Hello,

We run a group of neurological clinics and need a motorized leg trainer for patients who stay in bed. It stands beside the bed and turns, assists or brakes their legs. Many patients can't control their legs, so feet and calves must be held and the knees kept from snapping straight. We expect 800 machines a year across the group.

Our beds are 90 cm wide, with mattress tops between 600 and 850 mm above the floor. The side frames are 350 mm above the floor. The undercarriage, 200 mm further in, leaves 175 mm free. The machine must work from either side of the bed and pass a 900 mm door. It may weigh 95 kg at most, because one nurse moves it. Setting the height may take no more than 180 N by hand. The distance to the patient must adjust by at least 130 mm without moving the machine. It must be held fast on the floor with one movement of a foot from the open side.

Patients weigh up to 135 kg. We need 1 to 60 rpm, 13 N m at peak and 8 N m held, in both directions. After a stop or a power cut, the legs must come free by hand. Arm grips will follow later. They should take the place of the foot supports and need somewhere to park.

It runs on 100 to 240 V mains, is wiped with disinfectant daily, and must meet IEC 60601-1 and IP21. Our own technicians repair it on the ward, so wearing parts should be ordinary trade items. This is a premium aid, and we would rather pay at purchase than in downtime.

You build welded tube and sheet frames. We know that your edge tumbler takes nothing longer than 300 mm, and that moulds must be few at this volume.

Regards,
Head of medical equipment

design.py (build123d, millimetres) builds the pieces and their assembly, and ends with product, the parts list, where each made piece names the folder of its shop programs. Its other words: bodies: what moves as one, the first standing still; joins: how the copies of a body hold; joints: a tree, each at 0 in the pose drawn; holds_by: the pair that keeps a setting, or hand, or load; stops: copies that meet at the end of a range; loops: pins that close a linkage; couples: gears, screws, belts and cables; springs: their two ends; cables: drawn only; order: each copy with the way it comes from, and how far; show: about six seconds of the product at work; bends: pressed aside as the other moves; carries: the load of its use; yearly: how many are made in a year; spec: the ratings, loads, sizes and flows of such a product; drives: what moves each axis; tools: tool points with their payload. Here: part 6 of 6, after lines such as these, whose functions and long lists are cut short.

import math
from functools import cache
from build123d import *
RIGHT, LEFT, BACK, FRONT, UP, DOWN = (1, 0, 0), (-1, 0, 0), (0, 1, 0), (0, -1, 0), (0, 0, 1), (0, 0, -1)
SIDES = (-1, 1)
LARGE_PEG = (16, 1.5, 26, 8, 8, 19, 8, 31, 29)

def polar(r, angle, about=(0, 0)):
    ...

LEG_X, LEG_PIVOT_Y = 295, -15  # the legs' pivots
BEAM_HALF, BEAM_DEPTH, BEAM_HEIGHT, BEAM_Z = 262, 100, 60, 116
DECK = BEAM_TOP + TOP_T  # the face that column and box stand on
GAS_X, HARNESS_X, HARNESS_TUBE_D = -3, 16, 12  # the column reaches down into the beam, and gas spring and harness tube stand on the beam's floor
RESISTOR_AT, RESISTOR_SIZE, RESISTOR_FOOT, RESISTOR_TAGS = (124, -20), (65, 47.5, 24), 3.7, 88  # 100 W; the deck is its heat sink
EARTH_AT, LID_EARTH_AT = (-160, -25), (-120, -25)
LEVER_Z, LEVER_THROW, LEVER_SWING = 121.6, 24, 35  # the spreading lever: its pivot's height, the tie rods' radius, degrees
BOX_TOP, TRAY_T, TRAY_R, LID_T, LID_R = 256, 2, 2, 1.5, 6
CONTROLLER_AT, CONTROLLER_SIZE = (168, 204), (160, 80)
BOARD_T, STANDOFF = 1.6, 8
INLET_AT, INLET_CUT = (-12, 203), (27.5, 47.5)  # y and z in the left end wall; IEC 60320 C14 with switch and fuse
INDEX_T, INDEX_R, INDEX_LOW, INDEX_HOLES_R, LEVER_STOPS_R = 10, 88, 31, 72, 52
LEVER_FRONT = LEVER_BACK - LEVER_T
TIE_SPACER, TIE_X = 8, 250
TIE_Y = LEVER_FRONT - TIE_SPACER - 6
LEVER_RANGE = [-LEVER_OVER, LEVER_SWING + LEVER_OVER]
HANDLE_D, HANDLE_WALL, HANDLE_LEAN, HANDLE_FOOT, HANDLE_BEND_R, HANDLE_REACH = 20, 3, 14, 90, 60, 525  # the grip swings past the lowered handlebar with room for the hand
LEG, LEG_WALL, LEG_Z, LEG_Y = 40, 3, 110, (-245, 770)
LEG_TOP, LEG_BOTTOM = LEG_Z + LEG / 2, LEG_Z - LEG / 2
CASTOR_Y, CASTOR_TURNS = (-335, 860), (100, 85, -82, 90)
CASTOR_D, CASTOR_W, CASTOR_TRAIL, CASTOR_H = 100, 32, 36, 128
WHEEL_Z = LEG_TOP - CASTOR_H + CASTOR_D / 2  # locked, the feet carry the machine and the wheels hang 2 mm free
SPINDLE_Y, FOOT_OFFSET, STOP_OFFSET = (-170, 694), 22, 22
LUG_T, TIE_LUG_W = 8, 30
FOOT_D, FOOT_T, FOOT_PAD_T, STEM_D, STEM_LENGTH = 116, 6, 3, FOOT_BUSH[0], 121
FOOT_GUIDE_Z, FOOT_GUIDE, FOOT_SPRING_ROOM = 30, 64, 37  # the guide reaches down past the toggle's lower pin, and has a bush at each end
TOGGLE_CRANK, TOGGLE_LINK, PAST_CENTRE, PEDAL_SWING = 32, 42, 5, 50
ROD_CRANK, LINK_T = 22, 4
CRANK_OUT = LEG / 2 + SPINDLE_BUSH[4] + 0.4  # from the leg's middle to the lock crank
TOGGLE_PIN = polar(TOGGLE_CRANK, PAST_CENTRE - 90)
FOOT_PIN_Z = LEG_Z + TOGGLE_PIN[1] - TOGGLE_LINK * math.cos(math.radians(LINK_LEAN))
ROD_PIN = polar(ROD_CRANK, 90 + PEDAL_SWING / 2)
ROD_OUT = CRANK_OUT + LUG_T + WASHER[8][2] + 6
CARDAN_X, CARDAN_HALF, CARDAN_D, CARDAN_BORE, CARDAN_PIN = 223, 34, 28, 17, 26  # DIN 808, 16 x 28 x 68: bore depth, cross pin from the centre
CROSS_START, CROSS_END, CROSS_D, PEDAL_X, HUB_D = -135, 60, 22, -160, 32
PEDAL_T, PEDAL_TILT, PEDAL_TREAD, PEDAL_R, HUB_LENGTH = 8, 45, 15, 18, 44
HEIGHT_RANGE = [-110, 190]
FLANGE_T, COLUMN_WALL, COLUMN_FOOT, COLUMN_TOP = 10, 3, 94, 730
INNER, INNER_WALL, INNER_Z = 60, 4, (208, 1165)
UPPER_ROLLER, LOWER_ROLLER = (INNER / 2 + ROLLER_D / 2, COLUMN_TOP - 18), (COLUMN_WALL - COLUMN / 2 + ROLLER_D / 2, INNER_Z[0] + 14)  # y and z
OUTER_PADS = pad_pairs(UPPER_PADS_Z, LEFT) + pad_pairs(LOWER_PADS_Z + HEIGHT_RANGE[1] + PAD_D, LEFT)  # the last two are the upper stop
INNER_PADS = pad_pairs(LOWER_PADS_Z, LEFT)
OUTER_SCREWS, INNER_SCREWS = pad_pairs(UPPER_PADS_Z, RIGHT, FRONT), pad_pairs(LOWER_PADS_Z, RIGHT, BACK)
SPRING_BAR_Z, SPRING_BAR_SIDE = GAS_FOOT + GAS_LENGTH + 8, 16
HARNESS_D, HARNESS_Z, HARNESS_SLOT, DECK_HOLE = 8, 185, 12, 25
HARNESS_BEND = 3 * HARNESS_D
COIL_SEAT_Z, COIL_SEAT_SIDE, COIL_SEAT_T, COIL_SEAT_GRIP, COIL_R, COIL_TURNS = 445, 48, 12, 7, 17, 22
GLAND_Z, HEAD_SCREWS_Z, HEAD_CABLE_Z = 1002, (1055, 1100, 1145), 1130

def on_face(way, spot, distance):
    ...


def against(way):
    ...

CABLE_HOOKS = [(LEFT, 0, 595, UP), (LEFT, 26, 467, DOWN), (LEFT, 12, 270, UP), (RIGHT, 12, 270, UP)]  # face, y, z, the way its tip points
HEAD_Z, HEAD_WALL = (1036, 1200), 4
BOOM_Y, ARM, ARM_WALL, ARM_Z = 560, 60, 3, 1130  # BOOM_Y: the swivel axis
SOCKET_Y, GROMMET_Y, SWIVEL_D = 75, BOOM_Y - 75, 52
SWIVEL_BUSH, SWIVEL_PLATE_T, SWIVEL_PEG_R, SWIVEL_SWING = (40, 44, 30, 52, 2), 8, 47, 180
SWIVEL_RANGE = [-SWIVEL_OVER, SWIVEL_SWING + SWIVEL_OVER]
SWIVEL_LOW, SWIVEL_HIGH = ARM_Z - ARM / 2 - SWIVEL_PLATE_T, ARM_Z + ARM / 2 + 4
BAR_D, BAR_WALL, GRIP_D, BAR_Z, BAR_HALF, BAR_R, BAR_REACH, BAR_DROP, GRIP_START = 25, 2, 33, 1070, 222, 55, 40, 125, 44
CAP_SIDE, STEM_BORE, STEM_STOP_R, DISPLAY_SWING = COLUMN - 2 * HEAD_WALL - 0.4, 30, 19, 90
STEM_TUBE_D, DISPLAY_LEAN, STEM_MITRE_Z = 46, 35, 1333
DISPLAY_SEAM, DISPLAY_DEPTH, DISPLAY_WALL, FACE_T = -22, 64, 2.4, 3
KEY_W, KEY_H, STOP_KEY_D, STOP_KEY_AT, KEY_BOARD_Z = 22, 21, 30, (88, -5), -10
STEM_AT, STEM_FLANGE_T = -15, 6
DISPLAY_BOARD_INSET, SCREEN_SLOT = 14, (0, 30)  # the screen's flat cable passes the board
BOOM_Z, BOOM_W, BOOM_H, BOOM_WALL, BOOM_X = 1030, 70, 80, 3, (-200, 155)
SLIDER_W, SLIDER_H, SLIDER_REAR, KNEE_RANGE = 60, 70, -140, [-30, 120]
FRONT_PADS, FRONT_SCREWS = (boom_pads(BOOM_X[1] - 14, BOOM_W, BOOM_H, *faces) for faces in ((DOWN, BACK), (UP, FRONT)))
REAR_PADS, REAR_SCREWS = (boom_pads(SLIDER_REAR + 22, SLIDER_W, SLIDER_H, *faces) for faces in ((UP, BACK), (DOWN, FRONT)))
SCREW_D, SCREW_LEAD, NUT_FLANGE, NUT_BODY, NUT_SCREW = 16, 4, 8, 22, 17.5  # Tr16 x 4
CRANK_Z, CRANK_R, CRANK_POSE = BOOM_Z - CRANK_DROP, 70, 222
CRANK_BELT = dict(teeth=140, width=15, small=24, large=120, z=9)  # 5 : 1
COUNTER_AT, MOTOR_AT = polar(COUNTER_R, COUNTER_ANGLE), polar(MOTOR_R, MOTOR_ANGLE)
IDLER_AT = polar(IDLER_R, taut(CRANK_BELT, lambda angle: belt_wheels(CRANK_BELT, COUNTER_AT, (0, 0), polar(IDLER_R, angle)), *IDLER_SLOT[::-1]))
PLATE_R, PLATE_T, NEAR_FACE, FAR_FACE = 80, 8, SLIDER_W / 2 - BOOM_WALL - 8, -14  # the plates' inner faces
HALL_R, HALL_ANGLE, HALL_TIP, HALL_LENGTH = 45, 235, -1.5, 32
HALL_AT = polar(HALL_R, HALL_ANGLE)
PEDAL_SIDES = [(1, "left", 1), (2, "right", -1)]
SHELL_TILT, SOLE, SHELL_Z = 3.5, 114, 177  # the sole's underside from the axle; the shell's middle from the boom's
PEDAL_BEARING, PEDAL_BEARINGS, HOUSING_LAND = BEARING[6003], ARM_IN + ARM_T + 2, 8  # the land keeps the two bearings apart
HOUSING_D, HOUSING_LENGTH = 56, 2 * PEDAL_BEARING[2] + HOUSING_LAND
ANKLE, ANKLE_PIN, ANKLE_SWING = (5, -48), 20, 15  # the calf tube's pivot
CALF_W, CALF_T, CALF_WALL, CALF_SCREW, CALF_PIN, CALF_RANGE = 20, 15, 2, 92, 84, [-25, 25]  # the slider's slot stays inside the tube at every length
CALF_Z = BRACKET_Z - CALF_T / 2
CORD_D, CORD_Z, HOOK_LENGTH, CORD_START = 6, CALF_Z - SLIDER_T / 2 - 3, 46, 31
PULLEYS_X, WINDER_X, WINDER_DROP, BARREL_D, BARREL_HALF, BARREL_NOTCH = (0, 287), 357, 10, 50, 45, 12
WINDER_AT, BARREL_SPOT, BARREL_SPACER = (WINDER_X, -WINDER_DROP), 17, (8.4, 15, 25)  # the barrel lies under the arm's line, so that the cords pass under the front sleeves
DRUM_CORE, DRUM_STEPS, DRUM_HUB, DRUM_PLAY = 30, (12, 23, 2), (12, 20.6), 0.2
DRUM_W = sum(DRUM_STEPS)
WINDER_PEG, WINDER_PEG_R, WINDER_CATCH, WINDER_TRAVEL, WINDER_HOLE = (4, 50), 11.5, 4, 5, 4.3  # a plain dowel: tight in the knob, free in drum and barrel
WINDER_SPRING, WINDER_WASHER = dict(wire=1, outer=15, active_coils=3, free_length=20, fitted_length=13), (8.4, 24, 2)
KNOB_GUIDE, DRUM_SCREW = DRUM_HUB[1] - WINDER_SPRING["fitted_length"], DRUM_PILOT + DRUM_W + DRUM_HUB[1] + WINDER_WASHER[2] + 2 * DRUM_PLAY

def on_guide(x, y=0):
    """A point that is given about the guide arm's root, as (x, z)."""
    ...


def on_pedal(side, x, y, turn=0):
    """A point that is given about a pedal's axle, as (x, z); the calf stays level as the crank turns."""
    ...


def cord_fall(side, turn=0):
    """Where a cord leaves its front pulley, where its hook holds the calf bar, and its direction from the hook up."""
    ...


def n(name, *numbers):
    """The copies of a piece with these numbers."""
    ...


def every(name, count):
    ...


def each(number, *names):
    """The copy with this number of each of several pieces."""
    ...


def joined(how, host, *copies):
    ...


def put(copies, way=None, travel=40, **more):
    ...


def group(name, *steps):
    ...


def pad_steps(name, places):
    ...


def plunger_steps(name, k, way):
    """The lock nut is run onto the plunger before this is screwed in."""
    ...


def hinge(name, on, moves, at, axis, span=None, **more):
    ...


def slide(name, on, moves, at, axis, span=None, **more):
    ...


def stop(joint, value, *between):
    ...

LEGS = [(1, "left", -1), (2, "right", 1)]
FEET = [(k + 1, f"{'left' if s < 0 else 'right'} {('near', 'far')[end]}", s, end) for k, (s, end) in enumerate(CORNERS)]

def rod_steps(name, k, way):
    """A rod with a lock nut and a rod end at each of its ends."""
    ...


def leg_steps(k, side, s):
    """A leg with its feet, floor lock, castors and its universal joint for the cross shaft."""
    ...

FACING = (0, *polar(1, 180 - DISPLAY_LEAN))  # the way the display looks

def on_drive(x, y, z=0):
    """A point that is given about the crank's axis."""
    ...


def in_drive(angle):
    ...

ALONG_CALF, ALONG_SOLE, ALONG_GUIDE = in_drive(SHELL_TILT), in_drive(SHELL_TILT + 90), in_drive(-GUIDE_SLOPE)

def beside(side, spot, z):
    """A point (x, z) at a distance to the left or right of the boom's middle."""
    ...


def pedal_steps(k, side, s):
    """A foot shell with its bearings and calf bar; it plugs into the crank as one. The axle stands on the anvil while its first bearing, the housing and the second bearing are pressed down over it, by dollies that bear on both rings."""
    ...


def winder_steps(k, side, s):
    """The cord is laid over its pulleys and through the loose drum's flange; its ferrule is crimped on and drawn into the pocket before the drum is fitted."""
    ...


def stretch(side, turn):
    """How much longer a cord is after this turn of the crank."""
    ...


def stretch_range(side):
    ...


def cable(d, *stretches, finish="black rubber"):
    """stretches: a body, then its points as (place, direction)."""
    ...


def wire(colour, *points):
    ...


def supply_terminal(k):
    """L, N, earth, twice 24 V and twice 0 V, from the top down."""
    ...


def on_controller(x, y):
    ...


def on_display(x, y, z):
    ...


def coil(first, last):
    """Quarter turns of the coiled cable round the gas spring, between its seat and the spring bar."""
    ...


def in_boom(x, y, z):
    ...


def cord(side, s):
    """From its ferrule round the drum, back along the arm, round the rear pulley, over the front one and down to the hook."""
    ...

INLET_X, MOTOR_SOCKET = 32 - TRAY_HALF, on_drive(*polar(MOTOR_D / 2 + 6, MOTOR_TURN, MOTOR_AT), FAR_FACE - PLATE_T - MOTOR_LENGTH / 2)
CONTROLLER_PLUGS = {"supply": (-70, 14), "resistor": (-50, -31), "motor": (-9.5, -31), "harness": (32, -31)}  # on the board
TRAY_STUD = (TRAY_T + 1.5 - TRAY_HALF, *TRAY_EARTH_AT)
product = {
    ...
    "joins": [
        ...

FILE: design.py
        *joined("glue", "Box lid-1", "Right trim-1", "Left trim-1"), ["Earth stud-1", "Box lid-1", "weld"], *[[f"Screw cap-{k}", f"Lid screw-{k + 1}", "press"] for k in (1, 2)],
        ["Holder pad-1", "Left holder-1", "glue"], ["Holder button-1", "Right holder-1", "glue"],
        *joined("press", "Index plate-1", *every("Lever stop", 2)), ["Lever pivot-1", "Index plate-1", "weld"],
        ["Lever socket-1", "Lever bar-1", "weld"], ["Lever grip-1", "Lever handle-1", "press"],
        *[join for k, side, s in LEGS for join in (
            *joined("weld", f"Leg tube-{k}", *each(k, "Pivot sleeve", "Tie lug"), *n("Castor bar", 2 * k - 1, 2 * k), *n("Foot sleeve", 2 * k - 1, 2 * k)),
            *joined("press", f"Leg tube-{k}", *n("Leg plug", 2 * k - 1, 2 * k), *n("Lock stop", 2 * k - 1, 2 * k), *n("Spindle bush", *range(4 * k - 3, 4 * k + 1))),
            *joined("press", f"Pivot sleeve-{k}", *n("Leg bush", 2 * k - 1, 2 * k)), [f"Spindle clip-{k}", f"Far spindle-{k}", "snap"])],
        *[join for j, name, s, end in FEET for join in (
            *joined("weld", f"Foot disc-{j}", *each(j, "Foot stem", "Foot lug")), [f"Foot pad-{j}", f"Foot disc-{j}", "glue"], *joined("press", f"Foot sleeve-{j}", *n("Foot bush", 2 * j - 1, 2 * j)),
            [f"Lock crank-{j}", f"{('Near', 'Far')[end]} spindle-{(j + 1) // 2}", "weld"],
            [f"Cardan pin-{j}", f"Cardan yoke-{j}", "press"])],
        *joined("weld", "Cross tube-1", "Cross stub-1", "Hex sleeve-1"), ["Lock pedal-1", "Pedal hub-1", "weld"], ["Pedal pin-1", "Pedal hub-1", "press"],
        *joined("glue", "Lock pedal-1", "Locking tread-1", "Releasing tread-1"),
        *joined("weld", "Outer column-1", "Column flange-1", "Lid bridge-1", "Bumper peg-1", *every("Clamp boss", 2), *every("Cable hook", 4), *every("Roller cheek", 2)), ["Bumper-1", "Bumper peg-1", "press"], ["Nut strip-1", "Inner column-1", "weld"],
        *[[f"Hook cap-{k}", f"Cable hook-{k}", "press"] for k in range(1, 5)],
        # A pad's peg holds it only while the tubes go together; then the other tube shuts it in
        *joined("press", "Outer column-1", *every("Outer pad", 4)), *joined("press", "Inner column-1", *every("Inner pad", 2)),
        ["Harness tube-1", "Harness foot-1", "weld"], ["Coil seat-1", "Harness tube-1", "press"],
        *joined("glue", "Roller pin-1", *every("Roller cheek", 2)), ["Roller pin-2", "Inner column-1", "glue"],
        *joined("weld", "Collar-1", "Collar socket-1", *every("Collar tube", 2)), ["Socket plug-1", "Collar socket-1", "press"],
        *[join for k in (1, 2) for join in ([f"Collar hook-{k}", f"Collar tube-{k}", "weld"], [f"Hook sleeve-{k}", f"Collar hook-{k}", "press"])],
        *joined("weld", "Head sleeve-1", "Cross arm-1", "Handlebar-1"), *joined("weld", "Cross arm-1", "Swivel sleeve-1", "Swivel plate-1", "Swivel boss-1"),
        ["Arm plug-1", "Cross arm-1", "press"], ["Arm grommet-1", "Cross arm-1", "snap"], *joined("press", "Handlebar-1", "Left grip-1", "Right grip-1", *every("Bar plug", 2)),
        ["Head bush-1", "Inner column-1", "press"], *joined("press", "Swivel sleeve-1", *every("Swivel bush", 2)),
        *joined("weld", "Stem tube-1", "Stem spigot-1", "Stem flange-1"), ["Stem stop-1", "Stem spigot-1", "press"], ["Stem clip-1", "Stem spigot-1", "snap"],
        *joined("glue", "Display front-1", "Key foil-1", "Screen-1"), *joined("press", "Display front-1", *every("Display insert", 6)),
        ["Swivel pivot-1", "Index ring-1", "weld"], *joined("weld", "Outer boom-1", "Index ring-1", "Boom boss-1"), ["Swivel stop-1", "Index ring-1", "press"],
        *joined("press", "Outer boom-1", "Access plug-1", *every("Front pad", 3)), *joined("press", "Inner boom-1", *every("Rear pad", 3)), *joined("press", "End block-1", *every("Screw bush", 2)),
        ["Handwheel pin-1", "Handwheel-1", "press"], *joined("weld", "Inner boom-1", "Nut plate-1", "Mast nut-1"),
        *[join for k, plate in ((1, "Near plate-1"), (2, "Far plate-1")) for join in (
            [f"Bearing cup-{k}", plate, "glue"], [f"Counter bearing-{k}", plate, "press"], [f"Crank arm-{k}", "Crank shaft-1", "clamp"], [f"Crank bearing-{k}", f"Bearing cup-{k}", "press"],
            [f"Crank bearing ring-{k}", "Crank shaft-1", "press"], [f"Counter bearing ring-{k}", "Countershaft-1", "press"],
            *joined("glue", f"Drive cover-{k}", *each(k, "Felt ring", "Hub ring")))],
        ["Index magnet-1", "Crank pulley-1", "glue"],
        *[join for k, side, s in PEDAL_SIDES for shell in [f"{side.capitalize()} shell-1"] for join in (
            *joined("press", f"Pedal housing-{k}", *n("Pedal bearing", 2 * k - 1, 2 * k)), *joined("press", f"Pedal axle-{k}", *n("Pedal bearing ring", 2 * k - 1, 2 * k)),
            [f"Pedal clip-{k}", f"Pedal axle-{k}", "snap"], *joined("glue", shell, *each(k, "Shell liner", "Heel pad")), *joined("tie", shell, *each(k, "Toe strap", "Ankle strap")),
            *joined("press", f"Calf tube-{k}", *each(k, "Calf plug", "Ankle bush", "Ankle pin", "Calf pin")), [f"Calf nut-{k}", f"Calf tube-{k}", "weld"], [f"Cuff pad-{k}", f"Calf cuff-{k}", "glue"], [f"Cuff strap-{k}", f"Calf cuff-{k}", "tie"],
            [f"Cuff buckle-{k}", f"Cuff strap-{k}", "sew"],
            [f"Cord sleeve-{k}", f"Cord hook-{k}", "press"], [f"Cord hook-{k}", f"{side.capitalize()} expander-1", "crimp"], *joined("press", f"Winder knob-{k}", *each(k, "Winder peg", "Winder cap")))],
        *joined("weld", "Mast-1", "Mast foot-1", "Guide arm-1", "Pulley axle-1"), ["Pulley axle-2", "Guide arm-1", "weld"],
        ["Mast pin-1", "Mast foot-1", "press"], ["Mast plug-1", "Mast-1", "press"], ["Arm nut-1", "Guide arm-1", "press"],
    ],
    "joints": [
        slide("lever peg", "lever", "lever peg", (0, LEVER_FRONT, LEVER_Z + INDEX_HOLES_R), FRONT, [0, LARGE_PEG[4]]),
        hinge("spread", "base", "lever", (0, LEVER_FRONT, LEVER_Z), FRONT, LEVER_RANGE, after={"lever peg": LARGE_PEG[4]}, holds_by=["Lever peg-1", "Index plate-1"]),
        *[dict(hinge(f"{side} tie rod", "lever", f"{side} tie rod", (0, TIE_Y, LEVER_Z + s * LEVER_THROW), FRONT), type="ball") for k, side, s in LEGS],
        *[hinge(f"{side} leg", "base", f"{side} leg", (s * LEG_X, LEG_PIVOT_Y, BEAM_Z), UP) for k, side, s in LEGS],
        *[joint for (j, name, s, end), turn in zip(FEET, CASTOR_TURNS) for leg in [name.split()[0] + " leg"] for joint in (
            hinge(f"{name} castor", leg, f"{name} castor", (s * LEG_X, CASTOR_Y[end], LEG_TOP), UP),
            hinge(f"{name} wheel", f"{name} castor", f"{name} wheel", (*polar(CASTOR_TRAIL, turn, (s * LEG_X, CASTOR_Y[end])), WHEEL_Z), (*polar(1, turn + 90), 0)),
            hinge("floor lock" if j == 1 else f"{name} lock crank", leg, f"{name} lock crank", (s * LEG_X, SPINDLE_Y[end], LEG_Z), LEFT,
                  **({"span": [0, PEDAL_SWING], "holds_by": ["Lock crank-1", "Lock stop-1"]} if j == 1 else {})),  # locked, it lies past centre on its stop; released, the feet's springs hold it on the other
            hinge(f"{name} toggle", f"{name} lock crank", f"{name} toggle", (s * (LEG_X + CRANK_OUT + LUG_T + LINK_T / 2), SPINDLE_Y[end] + TOGGLE_PIN[0], LEG_Z + TOGGLE_PIN[1]), RIGHT),
            slide(f"{name} foot", leg, f"{name} foot", (s * LEG_X, SPINDLE_Y[end] + FOOT_OFFSET, FOOT_GUIDE_Z), UP))],
        *[hinge(f"{side} pull rod", f"{side} near lock crank", f"{side} pull rod", (s * (LEG_X + ROD_OUT), SPINDLE_Y[0] + ROD_PIN[0], LEG_Z + ROD_PIN[1]), RIGHT) for k, side, s in LEGS],
        *[hinge(f"{side} cardan cross", f"{side} near lock crank", f"{side} cardan cross", (s * CARDAN_X, SPINDLE_Y[0], LEG_Z), BACK) for k, side, s in LEGS],
        hinge("left cardan yoke", "left cardan cross", "lock pedal", (-CARDAN_X, SPINDLE_Y[0], LEG_Z), UP),
        slide("cross shaft", "lock pedal", "hex shaft", (CROSS_END, SPINDLE_Y[0], LEG_Z), LEFT),
        slide("height", "base", "column", (0, 0, COLUMN_TOP), UP, HEIGHT_RANGE, holds_by=["Height clamp-1", "Inner column-1"]),
        hinge("upper roller", "base", "upper roller", (0, *UPPER_ROLLER), RIGHT), hinge("lower roller", "column", "lower roller", (0, *LOWER_ROLLER), RIGHT),
        slide("swivel peg", "column", "swivel peg", (-SWIVEL_PEG_R, BOOM_Y, SWIVEL_LOW), UP, [0, LARGE_PEG[4]]),
        hinge("display", "column", "display", (0, 0, HEAD_Z[1]), UP, [-DISPLAY_SWING, DISPLAY_SWING], holds_by=["Friction ring-1", "Column cap-1"]),
        hinge("swivel", "column", "boom", (0, BOOM_Y, ARM_Z), UP, SWIVEL_RANGE, after={"swivel peg": LARGE_PEG[4]}, holds_by=["Swivel peg-1", "Index ring-1"]),
        hinge("handwheel", "boom", "handwheel", (BOOM_X[0], BOOM_Y, BOOM_Z), LEFT, [360 * v / SCREW_LEAD for v in KNEE_RANGE]),
        slide("knee bend", "boom", "drive", (BOOM_X[1], BOOM_Y, BOOM_Z), RIGHT, KNEE_RANGE, holds_by=["Boom knob-1", "Inner boom-1"]),
        hinge("crank", "drive", "crank", on_drive(0, 0), FRONT), hinge("countershaft", "drive", "countershaft", on_drive(*COUNTER_AT), FRONT),
        hinge("rotor", "drive", "rotor", on_drive(*MOTOR_AT, FAR_FACE - PLATE_T), FRONT), hinge("idler", "drive", "idler", on_drive(*IDLER_AT, CRANK_BELT["z"]), FRONT),
        *[joint for k, side, s in PEDAL_SIDES for joint in (
            hinge(f"{side} pedal", "crank", f"{side} pedal", beside(s, on_pedal(s, 0, 0), PEDAL_BEARINGS + HOUSING_LENGTH / 2), FRONT),
            hinge(f"{side} ankle", f"{side} pedal", f"{side} calf tube", beside(s, on_pedal(s, *ANKLE), CALF_Z), FRONT, [-ANKLE_SWING, ANKLE_SWING], holds_by="load"),
            slide(f"{side} calf length", f"{side} calf tube", f"{side} cuff", beside(s, on_pedal(s, ANKLE[0] + CALF_SCREW, ANKLE[1]), CALF_Z), ALONG_CALF, CALF_RANGE, holds_by=each(k, "Calf screw", "Calf slider")),
            dict(hinge(f"{side} cord", "drive", f"{side} hook", beside(s, on_guide(PULLEYS_X[1]), CORD_Z), in_drive(cord_fall(s)[2] + 180), stretch_range(s), slack=True), type="turn-slide", about=FRONT),
            *[hinge(f"{side} {end} pulley", "drive", f"{side} {end} pulley", beside(s, on_guide(x), CORD_Z), FRONT) for x, end in zip(PULLEYS_X, ("rear", "front"))],
            hinge(f"{side} winder", "drive", f"{side} winder", beside(s, on_guide(*WINDER_AT), BARREL_HALF + DRUM_W / 2), FRONT,
                  after={f"{side} winder peg": WINDER_TRAVEL}, holds_by=[f"Winder peg-{k}", "Winder barrel-1"]),
            slide(f"{side} winder peg", f"{side} winder", f"{side} winder peg", beside(s, on_guide(*WINDER_AT), BARREL_HALF + DRUM_W + KNOB_GUIDE / 2), (0, -s, 0), [0, WINDER_TRAVEL]))],
    ],
    "stops": [
        *[stop("spread", value, "Lever bar-1", pin) for value, pin in zip(LEVER_RANGE, every("Lever stop", 2))],
        *[stop("floor lock", value, "Lock crank-1", "Lock stop-1") for value in (0, PEDAL_SWING)],
        stop("height", HEIGHT_RANGE[0], "Collar-1", "Outer column-1"), stop("height", HEIGHT_RANGE[1], "Inner pad-2", "Outer pad-4"),
        *[stop("display", s * DISPLAY_SWING, "Stem stop-1", "Column cap-1") for s in SIDES],
        *[stop("swivel", value, "Swivel stop-1", "Swivel plate-1") for value in SWIVEL_RANGE],
        stop("knee bend", KNEE_RANGE[0], "Lead nut-1", "Lead screw-1"), stop("knee bend", KNEE_RANGE[1], "Lead nut-1", "Stop washer-1"),
        *[stop(f"{side} ankle", t * ANKLE_SWING, f"Ankle pin-{k}", f"{side.capitalize()} bracket-1") for k, side, s in PEDAL_SIDES for t in SIDES],
        *[stop(f"{side} calf length", value, *each(k, "Calf pin", "Calf slider")) for k, side, s in PEDAL_SIDES for value in CALF_RANGE],
        *[stop(f"{side} winder peg", value, *each(k, "Winder knob", other)) for k, side, s in PEDAL_SIDES for value, other in ((0, "Winder drum"), (WINDER_TRAVEL, "Winder washer"))],
    ],
    "loops": [
        *[{"between": [f"{side} tie rod", f"{side} leg"], "at": (s * TIE_X, TIE_Y, LEVER_Z + s * LEVER_THROW), "axis": UP, "type": "ball"} for k, side, s in LEGS],
        *[{"between": [f"{name} toggle", f"{name} foot"], "at": (s * (LEG_X + CRANK_OUT + LUG_T + LINK_T / 2), SPINDLE_Y[end], FOOT_PIN_Z), "axis": RIGHT} for j, name, s, end in FEET],
        *[{"between": [f"{side} pull rod", f"{side} far lock crank"], "at": (s * (LEG_X + ROD_OUT), SPINDLE_Y[1] + ROD_PIN[0], LEG_Z + ROD_PIN[1]), "axis": RIGHT} for k, side, s in LEGS],
        *[{"between": ["hex shaft", "right cardan cross"], "at": (CARDAN_X, SPINDLE_Y[0], LEG_Z + s * 11), "axis": UP} for s in SIDES],  # the cross's two pins
        *[{"between": [f"{side} hook", f"{side} cuff"], "at": beside(s, cord_fall(s)[1], CORD_Z), "axis": FRONT} for k, side, s in PEDAL_SIDES],
    ],
    "couples": [
        {"follows": "knee bend", "drive": "handwheel", "ratio": SCREW_LEAD / 360, "between": ["Lead nut-1", "Lead screw-1"]},
        {"follows": "countershaft", "drive": "crank", "between": ["Counter pulley-1", "Crank pulley-1"], "belt": "Crank belt-1"},
        {"follows": "rotor", "drive": "countershaft", "between": ["Motor pulley-1", "Middle pulley-1"], "belt": "Motor belt-1"},
    ],
    "springs": [
        *[{"copy": f"Foot spring-{j}", "from": [name.split()[0] + " leg", (s * LEG_X, SPINDLE_Y[end] + FOOT_OFFSET, FOOT_GUIDE_Z + FOOT_GUIDE)],
           "to": [f"{name} foot", (s * LEG_X, SPINDLE_Y[end] + FOOT_OFFSET, FOOT_PAD_T + STEM_LENGTH)]} for j, name, s, end in FEET],
        *[{"copy": f"Winder spring-{k}", "from": [f"{side} winder", beside(s, on_guide(*WINDER_AT), seat)], "to": [f"{side} winder peg", beside(s, on_guide(*WINDER_AT), seat - WINDER_SPRING["fitted_length"])]}
          for k, side, s in PEDAL_SIDES for seat in [BARREL_HALF + DRUM_PLAY + DRUM_W + DRUM_HUB[1]]],
        *[{"copy": f"{side.capitalize()} expander-1", "from": ["drive", beside(s, on_guide(PULLEYS_X[1]), CORD_Z)], "to": [f"{side} hook", beside(s, polar(CORD_START, rise, pin), CORD_Z)]}
          for k, side, s in PEDAL_SIDES for _, pin, rise in [cord_fall(s)]],
    ],
    "bends": [[f"{side.capitalize()} expander-1", f"Cord pulley-{2 * k}"] for k, side, s in PEDAL_SIDES],
    "drives": [
        {"joint": "crank", "by": ["Motor-1", "Rotor-1"], "rated": 9, "peak": 13, "speed": 360, "brake": False},  # 20 : 1 at 90%; the controller limits the peak
    ],
    "tools": [
        *[{"on": f"{side.capitalize()} shell-1", "at": beside(s, on_pedal(s, 0, 0), SHELL_Z), "payload_kg": 8} for k, side, s in PEDAL_SIDES],  # foot and shin of a 135 kg patient
    ],
    # Mains, 100 to 240 V, 1.5 A: inlet with two-pole switch and fuse -> supply; earth to its own stud in the tray, and from there to supply, base and lid. The column's flange is bare under its bolts.
    # 24 V, 6.5 A: supply -> controller board, behind a 10 A fuse. A two-pole relay feeds the three MOSFET half bridges that drive the motor (4 A, limited to 6 A).
    # The bulk capacitors, the voltage divider and the chopper, which burns up to 60 W of braking power in the resistor, lie on the bridges' side of the relay; 1 kilohm across its contact precharges them.
    # Shunts in two phases measure the motor's current both ways; beyond 6.3 A in any phase, comparators open all six switches without the processor.
    # 5 V, 1 A: the controller's step-down converter -> its processor, and through the harness to encoder, Hall switches, display board and screen.
    # The harness (3 phases, 5 V, ground, encoder A and B, 3 rotor sensors, crank index, serial pair, 3 cores for stop and start; the signal cores are screened) is coiled in the column and divides behind the head's socket.
    # The relay holds itself through the stop key's closed contact: the key, a broken core or a loose plug drops it, and it stays off until the start key is pressed.
    # The same loop enables the gate buffer, so a stop opens all six switches without the processor, and the crank turns freely. There is no brake and no fan.
    "cables": [
        wire("#7a4a22", ((INLET_X, INLET_AT[0] + 4, INLET_AT[1] + 14), RIGHT), (supply_terminal(0), BACK)),
        wire("#2456c8", ((INLET_X, INLET_AT[0] - 4, INLET_AT[1] + 14), RIGHT), (supply_terminal(1), BACK)),
        wire("#8fb82a", ((INLET_X, INLET_AT[0], INLET_AT[1] - 11.5), RIGHT), ((INLET_X + 6, INLET_AT[0] - 12, TRAY_STUD[2] + 8), FRONT), (on_face(UP, TRAY_STUD, 4), LEFT)),
        wire("#8fb82a", (on_face(BACK, TRAY_STUD, 4), RIGHT), ((-200, 0, DECK + 14), RIGHT), ((-130, 10, DECK + 40), RIGHT), (supply_terminal(2), BACK)),
        wire("#8fb82a", (on_face(FRONT, TRAY_STUD, 4), RIGHT), ((-180, -40, DECK + 20), RIGHT), ((-105, -38, DECK + 20), RIGHT), ((-92, -25, DECK + 14), BACK), ((-105, -12, DECK + 8), LEFT),
             ((EARTH_AT[0] + 4, EARTH_AT[1], DECK + 1.5), LEFT)),
        wire("#8fb82a", ((EARTH_AT[0], EARTH_AT[1] + 4, DECK + 1.5), BACK), ((-150, -5, DECK + 50), UP), ((LID_EARTH_AT[0], LID_EARTH_AT[1] + 4, BOX_TOP - 2), FRONT)),
        *[wire(colour, (supply_terminal(k), FRONT), ((-92, 26, supply_terminal(k)[2] + 12), (0.8, 0, 0.6)), ((-40, 47, DECK + 68 + z), RIGHT), ((40, 47, DECK + 68 + z), RIGHT),
               ((80, 26, CONTROLLER_AT[1] + y + z), RIGHT), (on_controller(x, y + z), BACK)) for x, y in [CONTROLLER_PLUGS["supply"]] for colour, k, z in (("#c0281e", 4, 0), ("#161616", 5, -5))],
        *[wire("#e8e8e8", ((RESISTOR_AT[0] + s * RESISTOR_TAGS / 2, RESISTOR_AT[1], DECK + RESISTOR_SIZE[2] / 2), UP), ((RESISTOR_AT[0] + s * 38, RESISTOR_AT[1], DECK + 50), RIGHT),
               ((225 + s * 3, -22, DECK + 50), RIGHT), ((240 + s * 3, -5, DECK + 42), BACK), ((220, 10 + s * 3, DECK + 34), LEFT), ((140, 14 + s * 3, DECK + 26), LEFT),
               (on_controller(CONTROLLER_PLUGS["resistor"][0] + s * 2.5, CONTROLLER_PLUGS["resistor"][1]), BACK)) for s in SIDES],
        cable(4, ("base", *[(on_controller(*CONTROLLER_PLUGS[plug]), way) for plug, way in (("motor", FRONT), ("harness", BACK))])),  # the three phases join the harness at its plug
        cable(HARNESS_D, ("base", (on_controller(*CONTROLLER_PLUGS["harness"]), FRONT), ((200, -2, DECK + 17), FRONT), ((200, -32, DECK + 47), UP), ((170, -32, DECK + 77), LEFT), ((55, 0, HARNESS_Z), LEFT),
                          ((HARNESS_X + HARNESS_BEND, 0, HARNESS_Z), LEFT), ((HARNESS_X, 0, HARNESS_Z + HARNESS_BEND), UP), ((HARNESS_X, 0, COIL_SEAT_Z + COIL_SEAT_T), UP), *coil(1, 2 * COIL_TURNS)),
              ("column", *coil(2 * COIL_TURNS, 4 * COIL_TURNS), ((HARNESS_X, 0, SPRING_BAR_Z - 12), UP), ((HARNESS_X, 0, SPRING_BAR_Z + 12), UP), ((-8, 0, GLAND_Z - 30), UP), ((INNER / 2 - 8, 0, GLAND_Z), RIGHT), ((INNER / 2 + 36, 0, GLAND_Z), RIGHT),
               ((125, 40, GLAND_Z + 6), (0.6, 0.78, 0.2)), ((150, SOCKET_Y + 12, BAR_Z), UP), ((ARM / 2 + 48, SOCKET_Y, ARM_Z), LEFT), ((ARM / 2 + 12, SOCKET_Y, ARM_Z), LEFT))),
        cable(5, ("column", ((ARM / 2 - 8, SOCKET_Y - 2, ARM_Z), LEFT), ((0, SOCKET_Y - 24, ARM_Z), FRONT), ((0, 20, ARM_Z), FRONT), ((0, 0, ARM_Z + 20), UP)),
              ("display", ((0, 0, STEM_MITRE_Z - 20), UP), (on_display(0, STEM_AT, KEY_BOARD_Z - BOARD_T - 6), FACING))),
        cable(0.3, ("display", (on_display(*SCREEN_SLOT, -FACE_T - 6), against(FACING)), (on_display(SCREEN_SLOT[0], SCREEN_SLOT[1] - 12, KEY_BOARD_Z - BOARD_T - 1), (0, *polar(1, 270 - DISPLAY_LEAN)))), finish="white plastic"),
        cable(7, ("column", ((ARM / 2 - 8, SOCKET_Y + 2, ARM_Z), LEFT), ((0, SOCKET_Y + 24, ARM_Z), BACK), ((0, GROMMET_Y - 25, ARM_Z), BACK), ((0, GROMMET_Y, ARM_Z + 25), UP), ((0, GROMMET_Y, ARM_Z + 42), UP),
                  ((0, (GROMMET_Y + BOOM_Y) / 2, ARM_Z + 82), BACK), ((0, BOOM_Y, ARM_Z + 48), DOWN)),
              ("boom", (in_boom(0, 0, BOOM_H / 2), DOWN), (in_boom(21, 0, 19), RIGHT)),
              ("drive", (in_boom(140, -12, 20), RIGHT), (in_boom(161, -15, -1), DOWN), (in_boom(140, -19, -22), LEFT), (in_boom(80, -20, -22), LEFT), (in_boom(59, 0, -22), BACK), (in_boom(80, 21, -22), RIGHT),
               (in_boom(188, 22, 25.5), RIGHT), (in_boom(268, 22.5, 25.5), RIGHT), (MOTOR_SOCKET, (0.9, 0.3, -0.3)))),
        cable(3, ("drive", (on_drive(*HALL_AT, HALL_TIP - HALL_LENGTH), BACK), (on_drive(-29, -24, -46), UP), (on_drive(-34, 15, -42), UP), (on_drive(-30, 39, -36), UP))),
        *[cord(side, s) for k, side, s in PEDAL_SIDES],
    ],
    "order": [
        put("Base beam-1"), put("Top plate-1", UP), put("Bottom plate-1", DOWN), put("Beam plug-1", LEFT), put("Beam plug-2", RIGHT),
        put(every("Glide", 2), DOWN, 20), put(every("Glide screw", 2), UP), put(every("Edge screw", 2), FRONT, 15),
        group("pedal", put("Pedal hub-1"), put("Lock pedal-1", UP), put(["Locking tread-1", "Releasing tread-1"], UP)),
        group("cross tube", put("Cross tube-1"), put("Cross stub-1", LEFT), put("Hex sleeve-1", RIGHT), put("@pedal", LEFT, 80), put("Pedal pin-1", (0, *polar(1, PEDAL_TILT + 180)))),
        group("left leg", *leg_steps(*LEGS[0]), put("@cross tube", RIGHT), put("Cardan pin-3", BACK)), put("@left leg", LEFT, 80),
        group("right leg", *leg_steps(*LEGS[1]), put("Hex shaft-1", LEFT), put("Cardan pin-4", FRONT)), put("@right leg", RIGHT, 100),
        put(every("Leg pivot", 2), UP, 100), put(every("Pivot nut", 2), DOWN, 20),
        group("harness tube", put("Harness tube-1"), put("Harness foot-1", DOWN, 15), put("Coil seat-1", UP, 15)),
        group("gas spring", put("Spring bar-1"), put(["Gas spring tube-1", "Gas spring rod-1"], DOWN), put("@harness tube", DOWN, 400)),
        group("inner column", put("Inner column-1"), put("Nut strip-1", UP, 140), put("@gas spring", DOWN, 680), put("Bar screw-1", BACK), put("Bar dowel screw-1", FRONT),
              put("Column roller-2", DOWN), put("Roller pin-2", RIGHT, 65), *pad_steps("Inner pad", INNER_PADS), *pad_steps("Inner pad screw", INNER_SCREWS)),

        group("outer column", put("Outer column-1"), put("Column flange-1", DOWN, 80), put("Lid bridge-1", UP, 500), put("Clamp boss-1", RIGHT), put("Clamp boss-2", LEFT), put("Bumper peg-1", RIGHT), put(every("Roller cheek", 2), BACK),
              *[put(f"Cable hook-{k + 1}", w) for k, (w, *_) in enumerate(CABLE_HOOKS)], *[put(f"Hook cap-{k + 1}", tip, 25) for k, (*_, tip) in enumerate(CABLE_HOOKS)], put("Bumper-1", RIGHT, 70),
              *[put(f"Outer pad-{k + 1}", path=[[-6 * v for v in w], (0, 0, COLUMN_TOP + 20 - spot[2])]) for k, (w, spot) in reversed(list(enumerate(OUTER_PADS)))],
              put("Column roller-1", BACK), put("Roller pin-1", RIGHT, 65), put("@inner column", DOWN, 1090), *pad_steps("Outer pad screw", OUTER_SCREWS),
              put("Height clamp-1", RIGHT), put("Column knob-1", LEFT), put("Deck bush-1", RIGHT, 15)),
        put("@outer column", UP, 100), put("Gas spring washer-1", DOWN, 20), put("Gas spring nut-1", DOWN, 20), put(every("Flange washer", 4), UP, 20), put(every("Flange bolt", 4), UP, 30),
        group("collar", put("Collar-1"), put("Collar tube-1", LEFT), put("Collar tube-2", RIGHT), put(every("Collar hook", 2), DOWN), put("Collar socket-1", RIGHT),
              put("Hook sleeve-1", LEFT), put("Hook sleeve-2", RIGHT), put("Socket plug-1", UP)),
        put("@collar", UP, 340), put("Collar screw-1", LEFT, 60), put("Collar screw-2", RIGHT, 60), put("Cable gland-1", RIGHT),
        group("head", put("Head sleeve-1"), put("Cross arm-1", BACK), put("Swivel sleeve-1", UP, 80), put("Swivel plate-1", DOWN), put("Swivel boss-1", RIGHT), put("Handlebar-1", BACK),
              put("Left grip-1", along="Handlebar-1"), put("Right grip-1", along="Handlebar-1"), put(every("Bar plug", 2), DOWN, 20), put("Swivel bush-1", DOWN), put("Swivel bush-2", UP), put("Arm plug-1", BACK),
              put("Arm grommet-1", UP, 15), put("Head socket-1", RIGHT)),
        put("@head", UP, 140), put("Head shim-1", UP, 170), put(every("Head set screw", 2), BACK, 15), put(every("Head screw", 3), RIGHT), put("Head bush-1", path=[(0, -15, 0), (0, 0, 90)]), put("Head plug-1", RIGHT),
        group("display front", put("Display front-1"), put(every("Display insert", 6), against(FACING), 20), put("Key foil-1", FACING), put("Screen-1", against(FACING)),
              put([*every("Key", 6), "Stop key-1", "Start key-1"], against(FACING)), put("Display board-1", against(FACING)), put([*every("Display post", 4), *every("Key row screw", 2)], against(FACING))),
        group("display", put("Stem tube-1"), put("Stem spigot-1", DOWN), put("Stem flange-1", FACING), put("Stem stop-1", DOWN, 45), put("Friction ring-1", DOWN),
              put("Column cap-1", DOWN, 45), put("Stem clip-1", LEFT), put("Display back-1", FACING), put(every("Stem screw", 4), FACING, 60),
              put("@display front", FACING, 70), put(every("Display screw", 4), against(FACING), 15)),
        put("@display", UP), put("Cap screw-1", LEFT), put("Cap screw-2", RIGHT),
        group("lead screw", put("Lead screw-1"), put("Lead nut-1", RIGHT, 160), put("Stop washer-1", RIGHT), put("Stop screw-1", RIGHT)),
        group("inner boom", put("Inner boom-1"), put("Mast nut-1", RIGHT, 100), put("Nut plate-1", LEFT), put("@lead screw", LEFT, 160), put(every("Nut screw", 2), LEFT), *pad_steps("Rear pad", REAR_PADS), *pad_steps("Rear pad screw", REAR_SCREWS)),
        group("pivot", put("Index ring-1"), put("Swivel pivot-1", UP)),
        group("end block", put("End block-1"), put("Screw bush-1", LEFT), put("Screw bush-2", RIGHT)),
        group("boom", put("Outer boom-1"), put("@pivot", UP), put("Boom boss-1", FRONT), put("Swivel stop-1", UP), put("Access plug-1", UP),
              *[put(f"Front pad-{k + 1}", path=[[-6 * v for v in w], (40, 0, 0)]) for k, (w, _) in enumerate(FRONT_PADS)],
              put("@inner boom", LEFT, 500), *pad_steps("Front pad screw", FRONT_SCREWS), put("@end block", LEFT, 60), put(n("End screw", 1, 2), FRONT), put(n("End screw", 3, 4), BACK),
              put("Handwheel-1", LEFT), put("Handwheel pin-1", FRONT), put("Boom knob-1", FRONT)),
        put("@boom", DOWN, 110), put("Thrust washer-1", UP), put("Ring nut-1", UP), *plunger_steps("Swivel peg", 1, UP), put("Swivel clamp-1", RIGHT),
        group("motor", put(["Motor-1", "Rotor-1"]), put("Motor pulley-1", FRONT), put("Pulley set screw-1", RIGHT, 12)),
        group("crank shaft", put("Crank shaft-1"), put("Crank key-1", in_drive(CRANK_POSE), 15), put("Crank pulley-1", FRONT, 90), put("Index magnet-1", BACK, 15)),
        group("countershaft", put("Countershaft-1"), put("Counter key-1", RIGHT, 10), put("Middle pulley-1", BACK), put("Counter pulley-1", FRONT)),
        *[group(name, put(f"{name.capitalize()}-1"), put(f"Bearing cup-{k}", way, 25), put(each(k, "Crank bearing", "Crank bearing ring"), way, 25), put(each(k, "Counter bearing", "Counter bearing ring"), way, 25), *more)
          for name, k, way, more in (("near plate", 1, BACK, [put(["Idler hub-1", "Idler-1"], BACK), put("Idler washer-1", FRONT), put("Idler screw-1", FRONT)]), ("far plate", 2, FRONT, []))],
        group("drive", put("@far plate"), put("@motor", BACK), put(every("Motor screw", 3), FRONT), put("@countershaft", FRONT), put("Motor belt-1", in_place="wound"),
              put("@crank shaft", FRONT, 110), put("Crank belt-1", in_place="wound"), put([*every("Plate post", 2), "Tail post-1"], FRONT, 60), put("@near plate", FRONT, 70),
              put([*n("Post bolt", 1, 2), "Tail bolt-1"], FRONT), put([*n("Post bolt", 3, 4), "Tail bolt-2"], BACK),
              put("Hall switch-1", BACK), put("Hall nut-1", BACK), put(every("Near standoff", 3), FRONT), put(every("Far standoff", 3), BACK)),
        put("@drive", RIGHT, 130), put(every("Plate screw", 4), FRONT),
        *[step for k, way in ((1, FRONT), (2, BACK)) for step in (
            group(f"cover {k}", put(f"Drive cover-{k}"), put(f"Felt ring-{k}", against(way), 70), put(f"Hub ring-{k}", way, 10)), put(f"@cover {k}", way, 90), put(n("Cover screw", 3 * k - 2, 3 * k - 1, 3 * k), way),
            *[put(f"{name}-{k}", way) for name in ("Crank arm", "Crank washer", "Crank screw")], put(f"Pinch screw-{k}", in_drive(CRANK_POSE + 90)))],
        *[step for pedal in PEDAL_SIDES for step in pedal_steps(*pedal)],
        group("guide", put("Mast-1"), put("Mast foot-1", DOWN), put("Guide arm-1", RIGHT), put(every("Pulley axle", 2), FRONT, 120), put("Mast pin-1", DOWN), put("Mast plug-1", UP), put("Arm nut-1", ALONG_GUIDE),
              *[put(n(name, 2 * k - 1, 2 * k), (0, -s, 0), 80) for k, side, s in PEDAL_SIDES for name in ("Axle sleeve", "Pulley guard", "Cord pulley", "Pulley screw")],
              put("Winder barrel-1", ALONG_GUIDE), put("Barrel spacer-1", ALONG_GUIDE), put("Barrel knob-1", ALONG_GUIDE, 90)),
        put("@guide", UP), put("Mast screw-1", UP), *[step for side in PEDAL_SIDES for step in winder_steps(*side)],
        group("tray", put("Box tray-1"), put(every("Clinch nut", 4), BACK, 10), put(every("Clinch standoff", 4), BACK), put("Controller board-1", FRONT, 20), put(every("Board screw", 4), FRONT, 120),
              put("Power supply-1", UP, 120), put(every("Supply screw", 4), BACK), put("Mains inlet-1", LEFT, 50),
              put("Earth screw-2", LEFT, 15), put("Earth tag-2", RIGHT, 110), put("Earth nut-1", RIGHT, 110)),
        put("Brake resistor-1", UP), put(every("Resistor screw", 4), UP), put("Earth tag-1", UP), put("Earth screw-1", UP),
        group("lid", put("Box lid-1"), put("Earth stud-1", DOWN), put("Earth tag-3", DOWN), put("Earth nut-2", DOWN), put("Right trim-1", RIGHT), put("Left trim-1", LEFT),
              put(every("Holder post", 2), UP), put(every("Post screw", 2), DOWN),
              put(["Left holder-1", "Right holder-1"], UP), put("Holder screw-1", UP), put(every("Holder socket", 4), UP), put(["Holder pad-1", "Holder button-1"], UP)),
        put("@lid", path=[(0, -68, 0), (0, 0, 45), (0, -260, 0)]), put("Column cover-1", BACK, 120), put(every("Bridge screw", 2), UP),
        group("index plate", put("Index plate-1"), put("Lever pivot-1", BACK, 60), put(every("Lever stop", 2), FRONT)), put("@index plate", FRONT, 20), put(every("Index screw", 4), FRONT, 25), put("Lever washer-1", FRONT, 45),
        group("lever", put("Lever bar-1"), put("Lever socket-1", UP)), put("@lever", path=[(0, -42, 0), (0, 0, 230)]), *[put(copy, FRONT, 25) for copy in ("Lever washer-2", "Lever nut washer-1", "Lever nut-1")],
        put(every("Lug washer", 2), UP, 10),
        *[step for k, side, s in LEGS for step in (put(f"Tie spacer-{k}", FRONT, 20), group(f"{side} tie rod", *rod_steps("Tie", k, (s, 0, 0))), put(f"@{side} tie rod", path=[(0, -16, 0), (0, 0, 230)]))],
        *plunger_steps("Lever peg", 1, FRONT), put(every("Tie screw", 2), FRONT), put(every("Lug screw", 2), UP, 25),
        group("handle", put("Lever handle-1"), put("Lever grip-1", (0, *polar(1, 90 + HANDLE_LEAN)), 130)), put("@handle", UP, 60), put("Handle screw-1", FRONT),
        put("@tray", BACK, 130), put(every("Tray screw", 3), BACK), put(every("Lid screw", 4), FRONT), put(every("Screw cap", 2), FRONT, 10),
    ],
    "show": [
        {"move": {"floor lock": PEDAL_SWING, "lever peg": LARGE_PEG[4], "swivel peg": LARGE_PEG[4]}, "seconds": 0.4},
        {"move": {"spread": 30, "height": 150, "swivel": 40, "display": -30}, "seconds": 1},
        {"move": {"spread": 0, "height": 0, "swivel": 0, "display": 0}, "seconds": 1},
        {"move": {"floor lock": 0, "lever peg": 0, "swivel peg": 0, "handwheel": 360 * 60 / SCREW_LEAD}, "seconds": 0.8},
        *[{"move": {"crank": turn, **{f"{side} {joint}": value for k, side, s in PEDAL_SIDES for joint, value in (("cord.slide", stretch(s, turn)), ("ankle", 0), ("calf length", 0))}},
           "seconds": 0.125, "steady": True} for turn in range(-30, -750, -30)],
    ],
    "carries": [{"on": ["Left shell-1", "Right shell-1"], "newtons": 200}, {"on": every("Calf cuff", 2), "newtons": 200}],
    "spec": {"grams": 80000, "volts": 230, "watts": 120, "ip": 21,
             "loads": [{"joint": "crank", "newton_metres": 13}]},
}
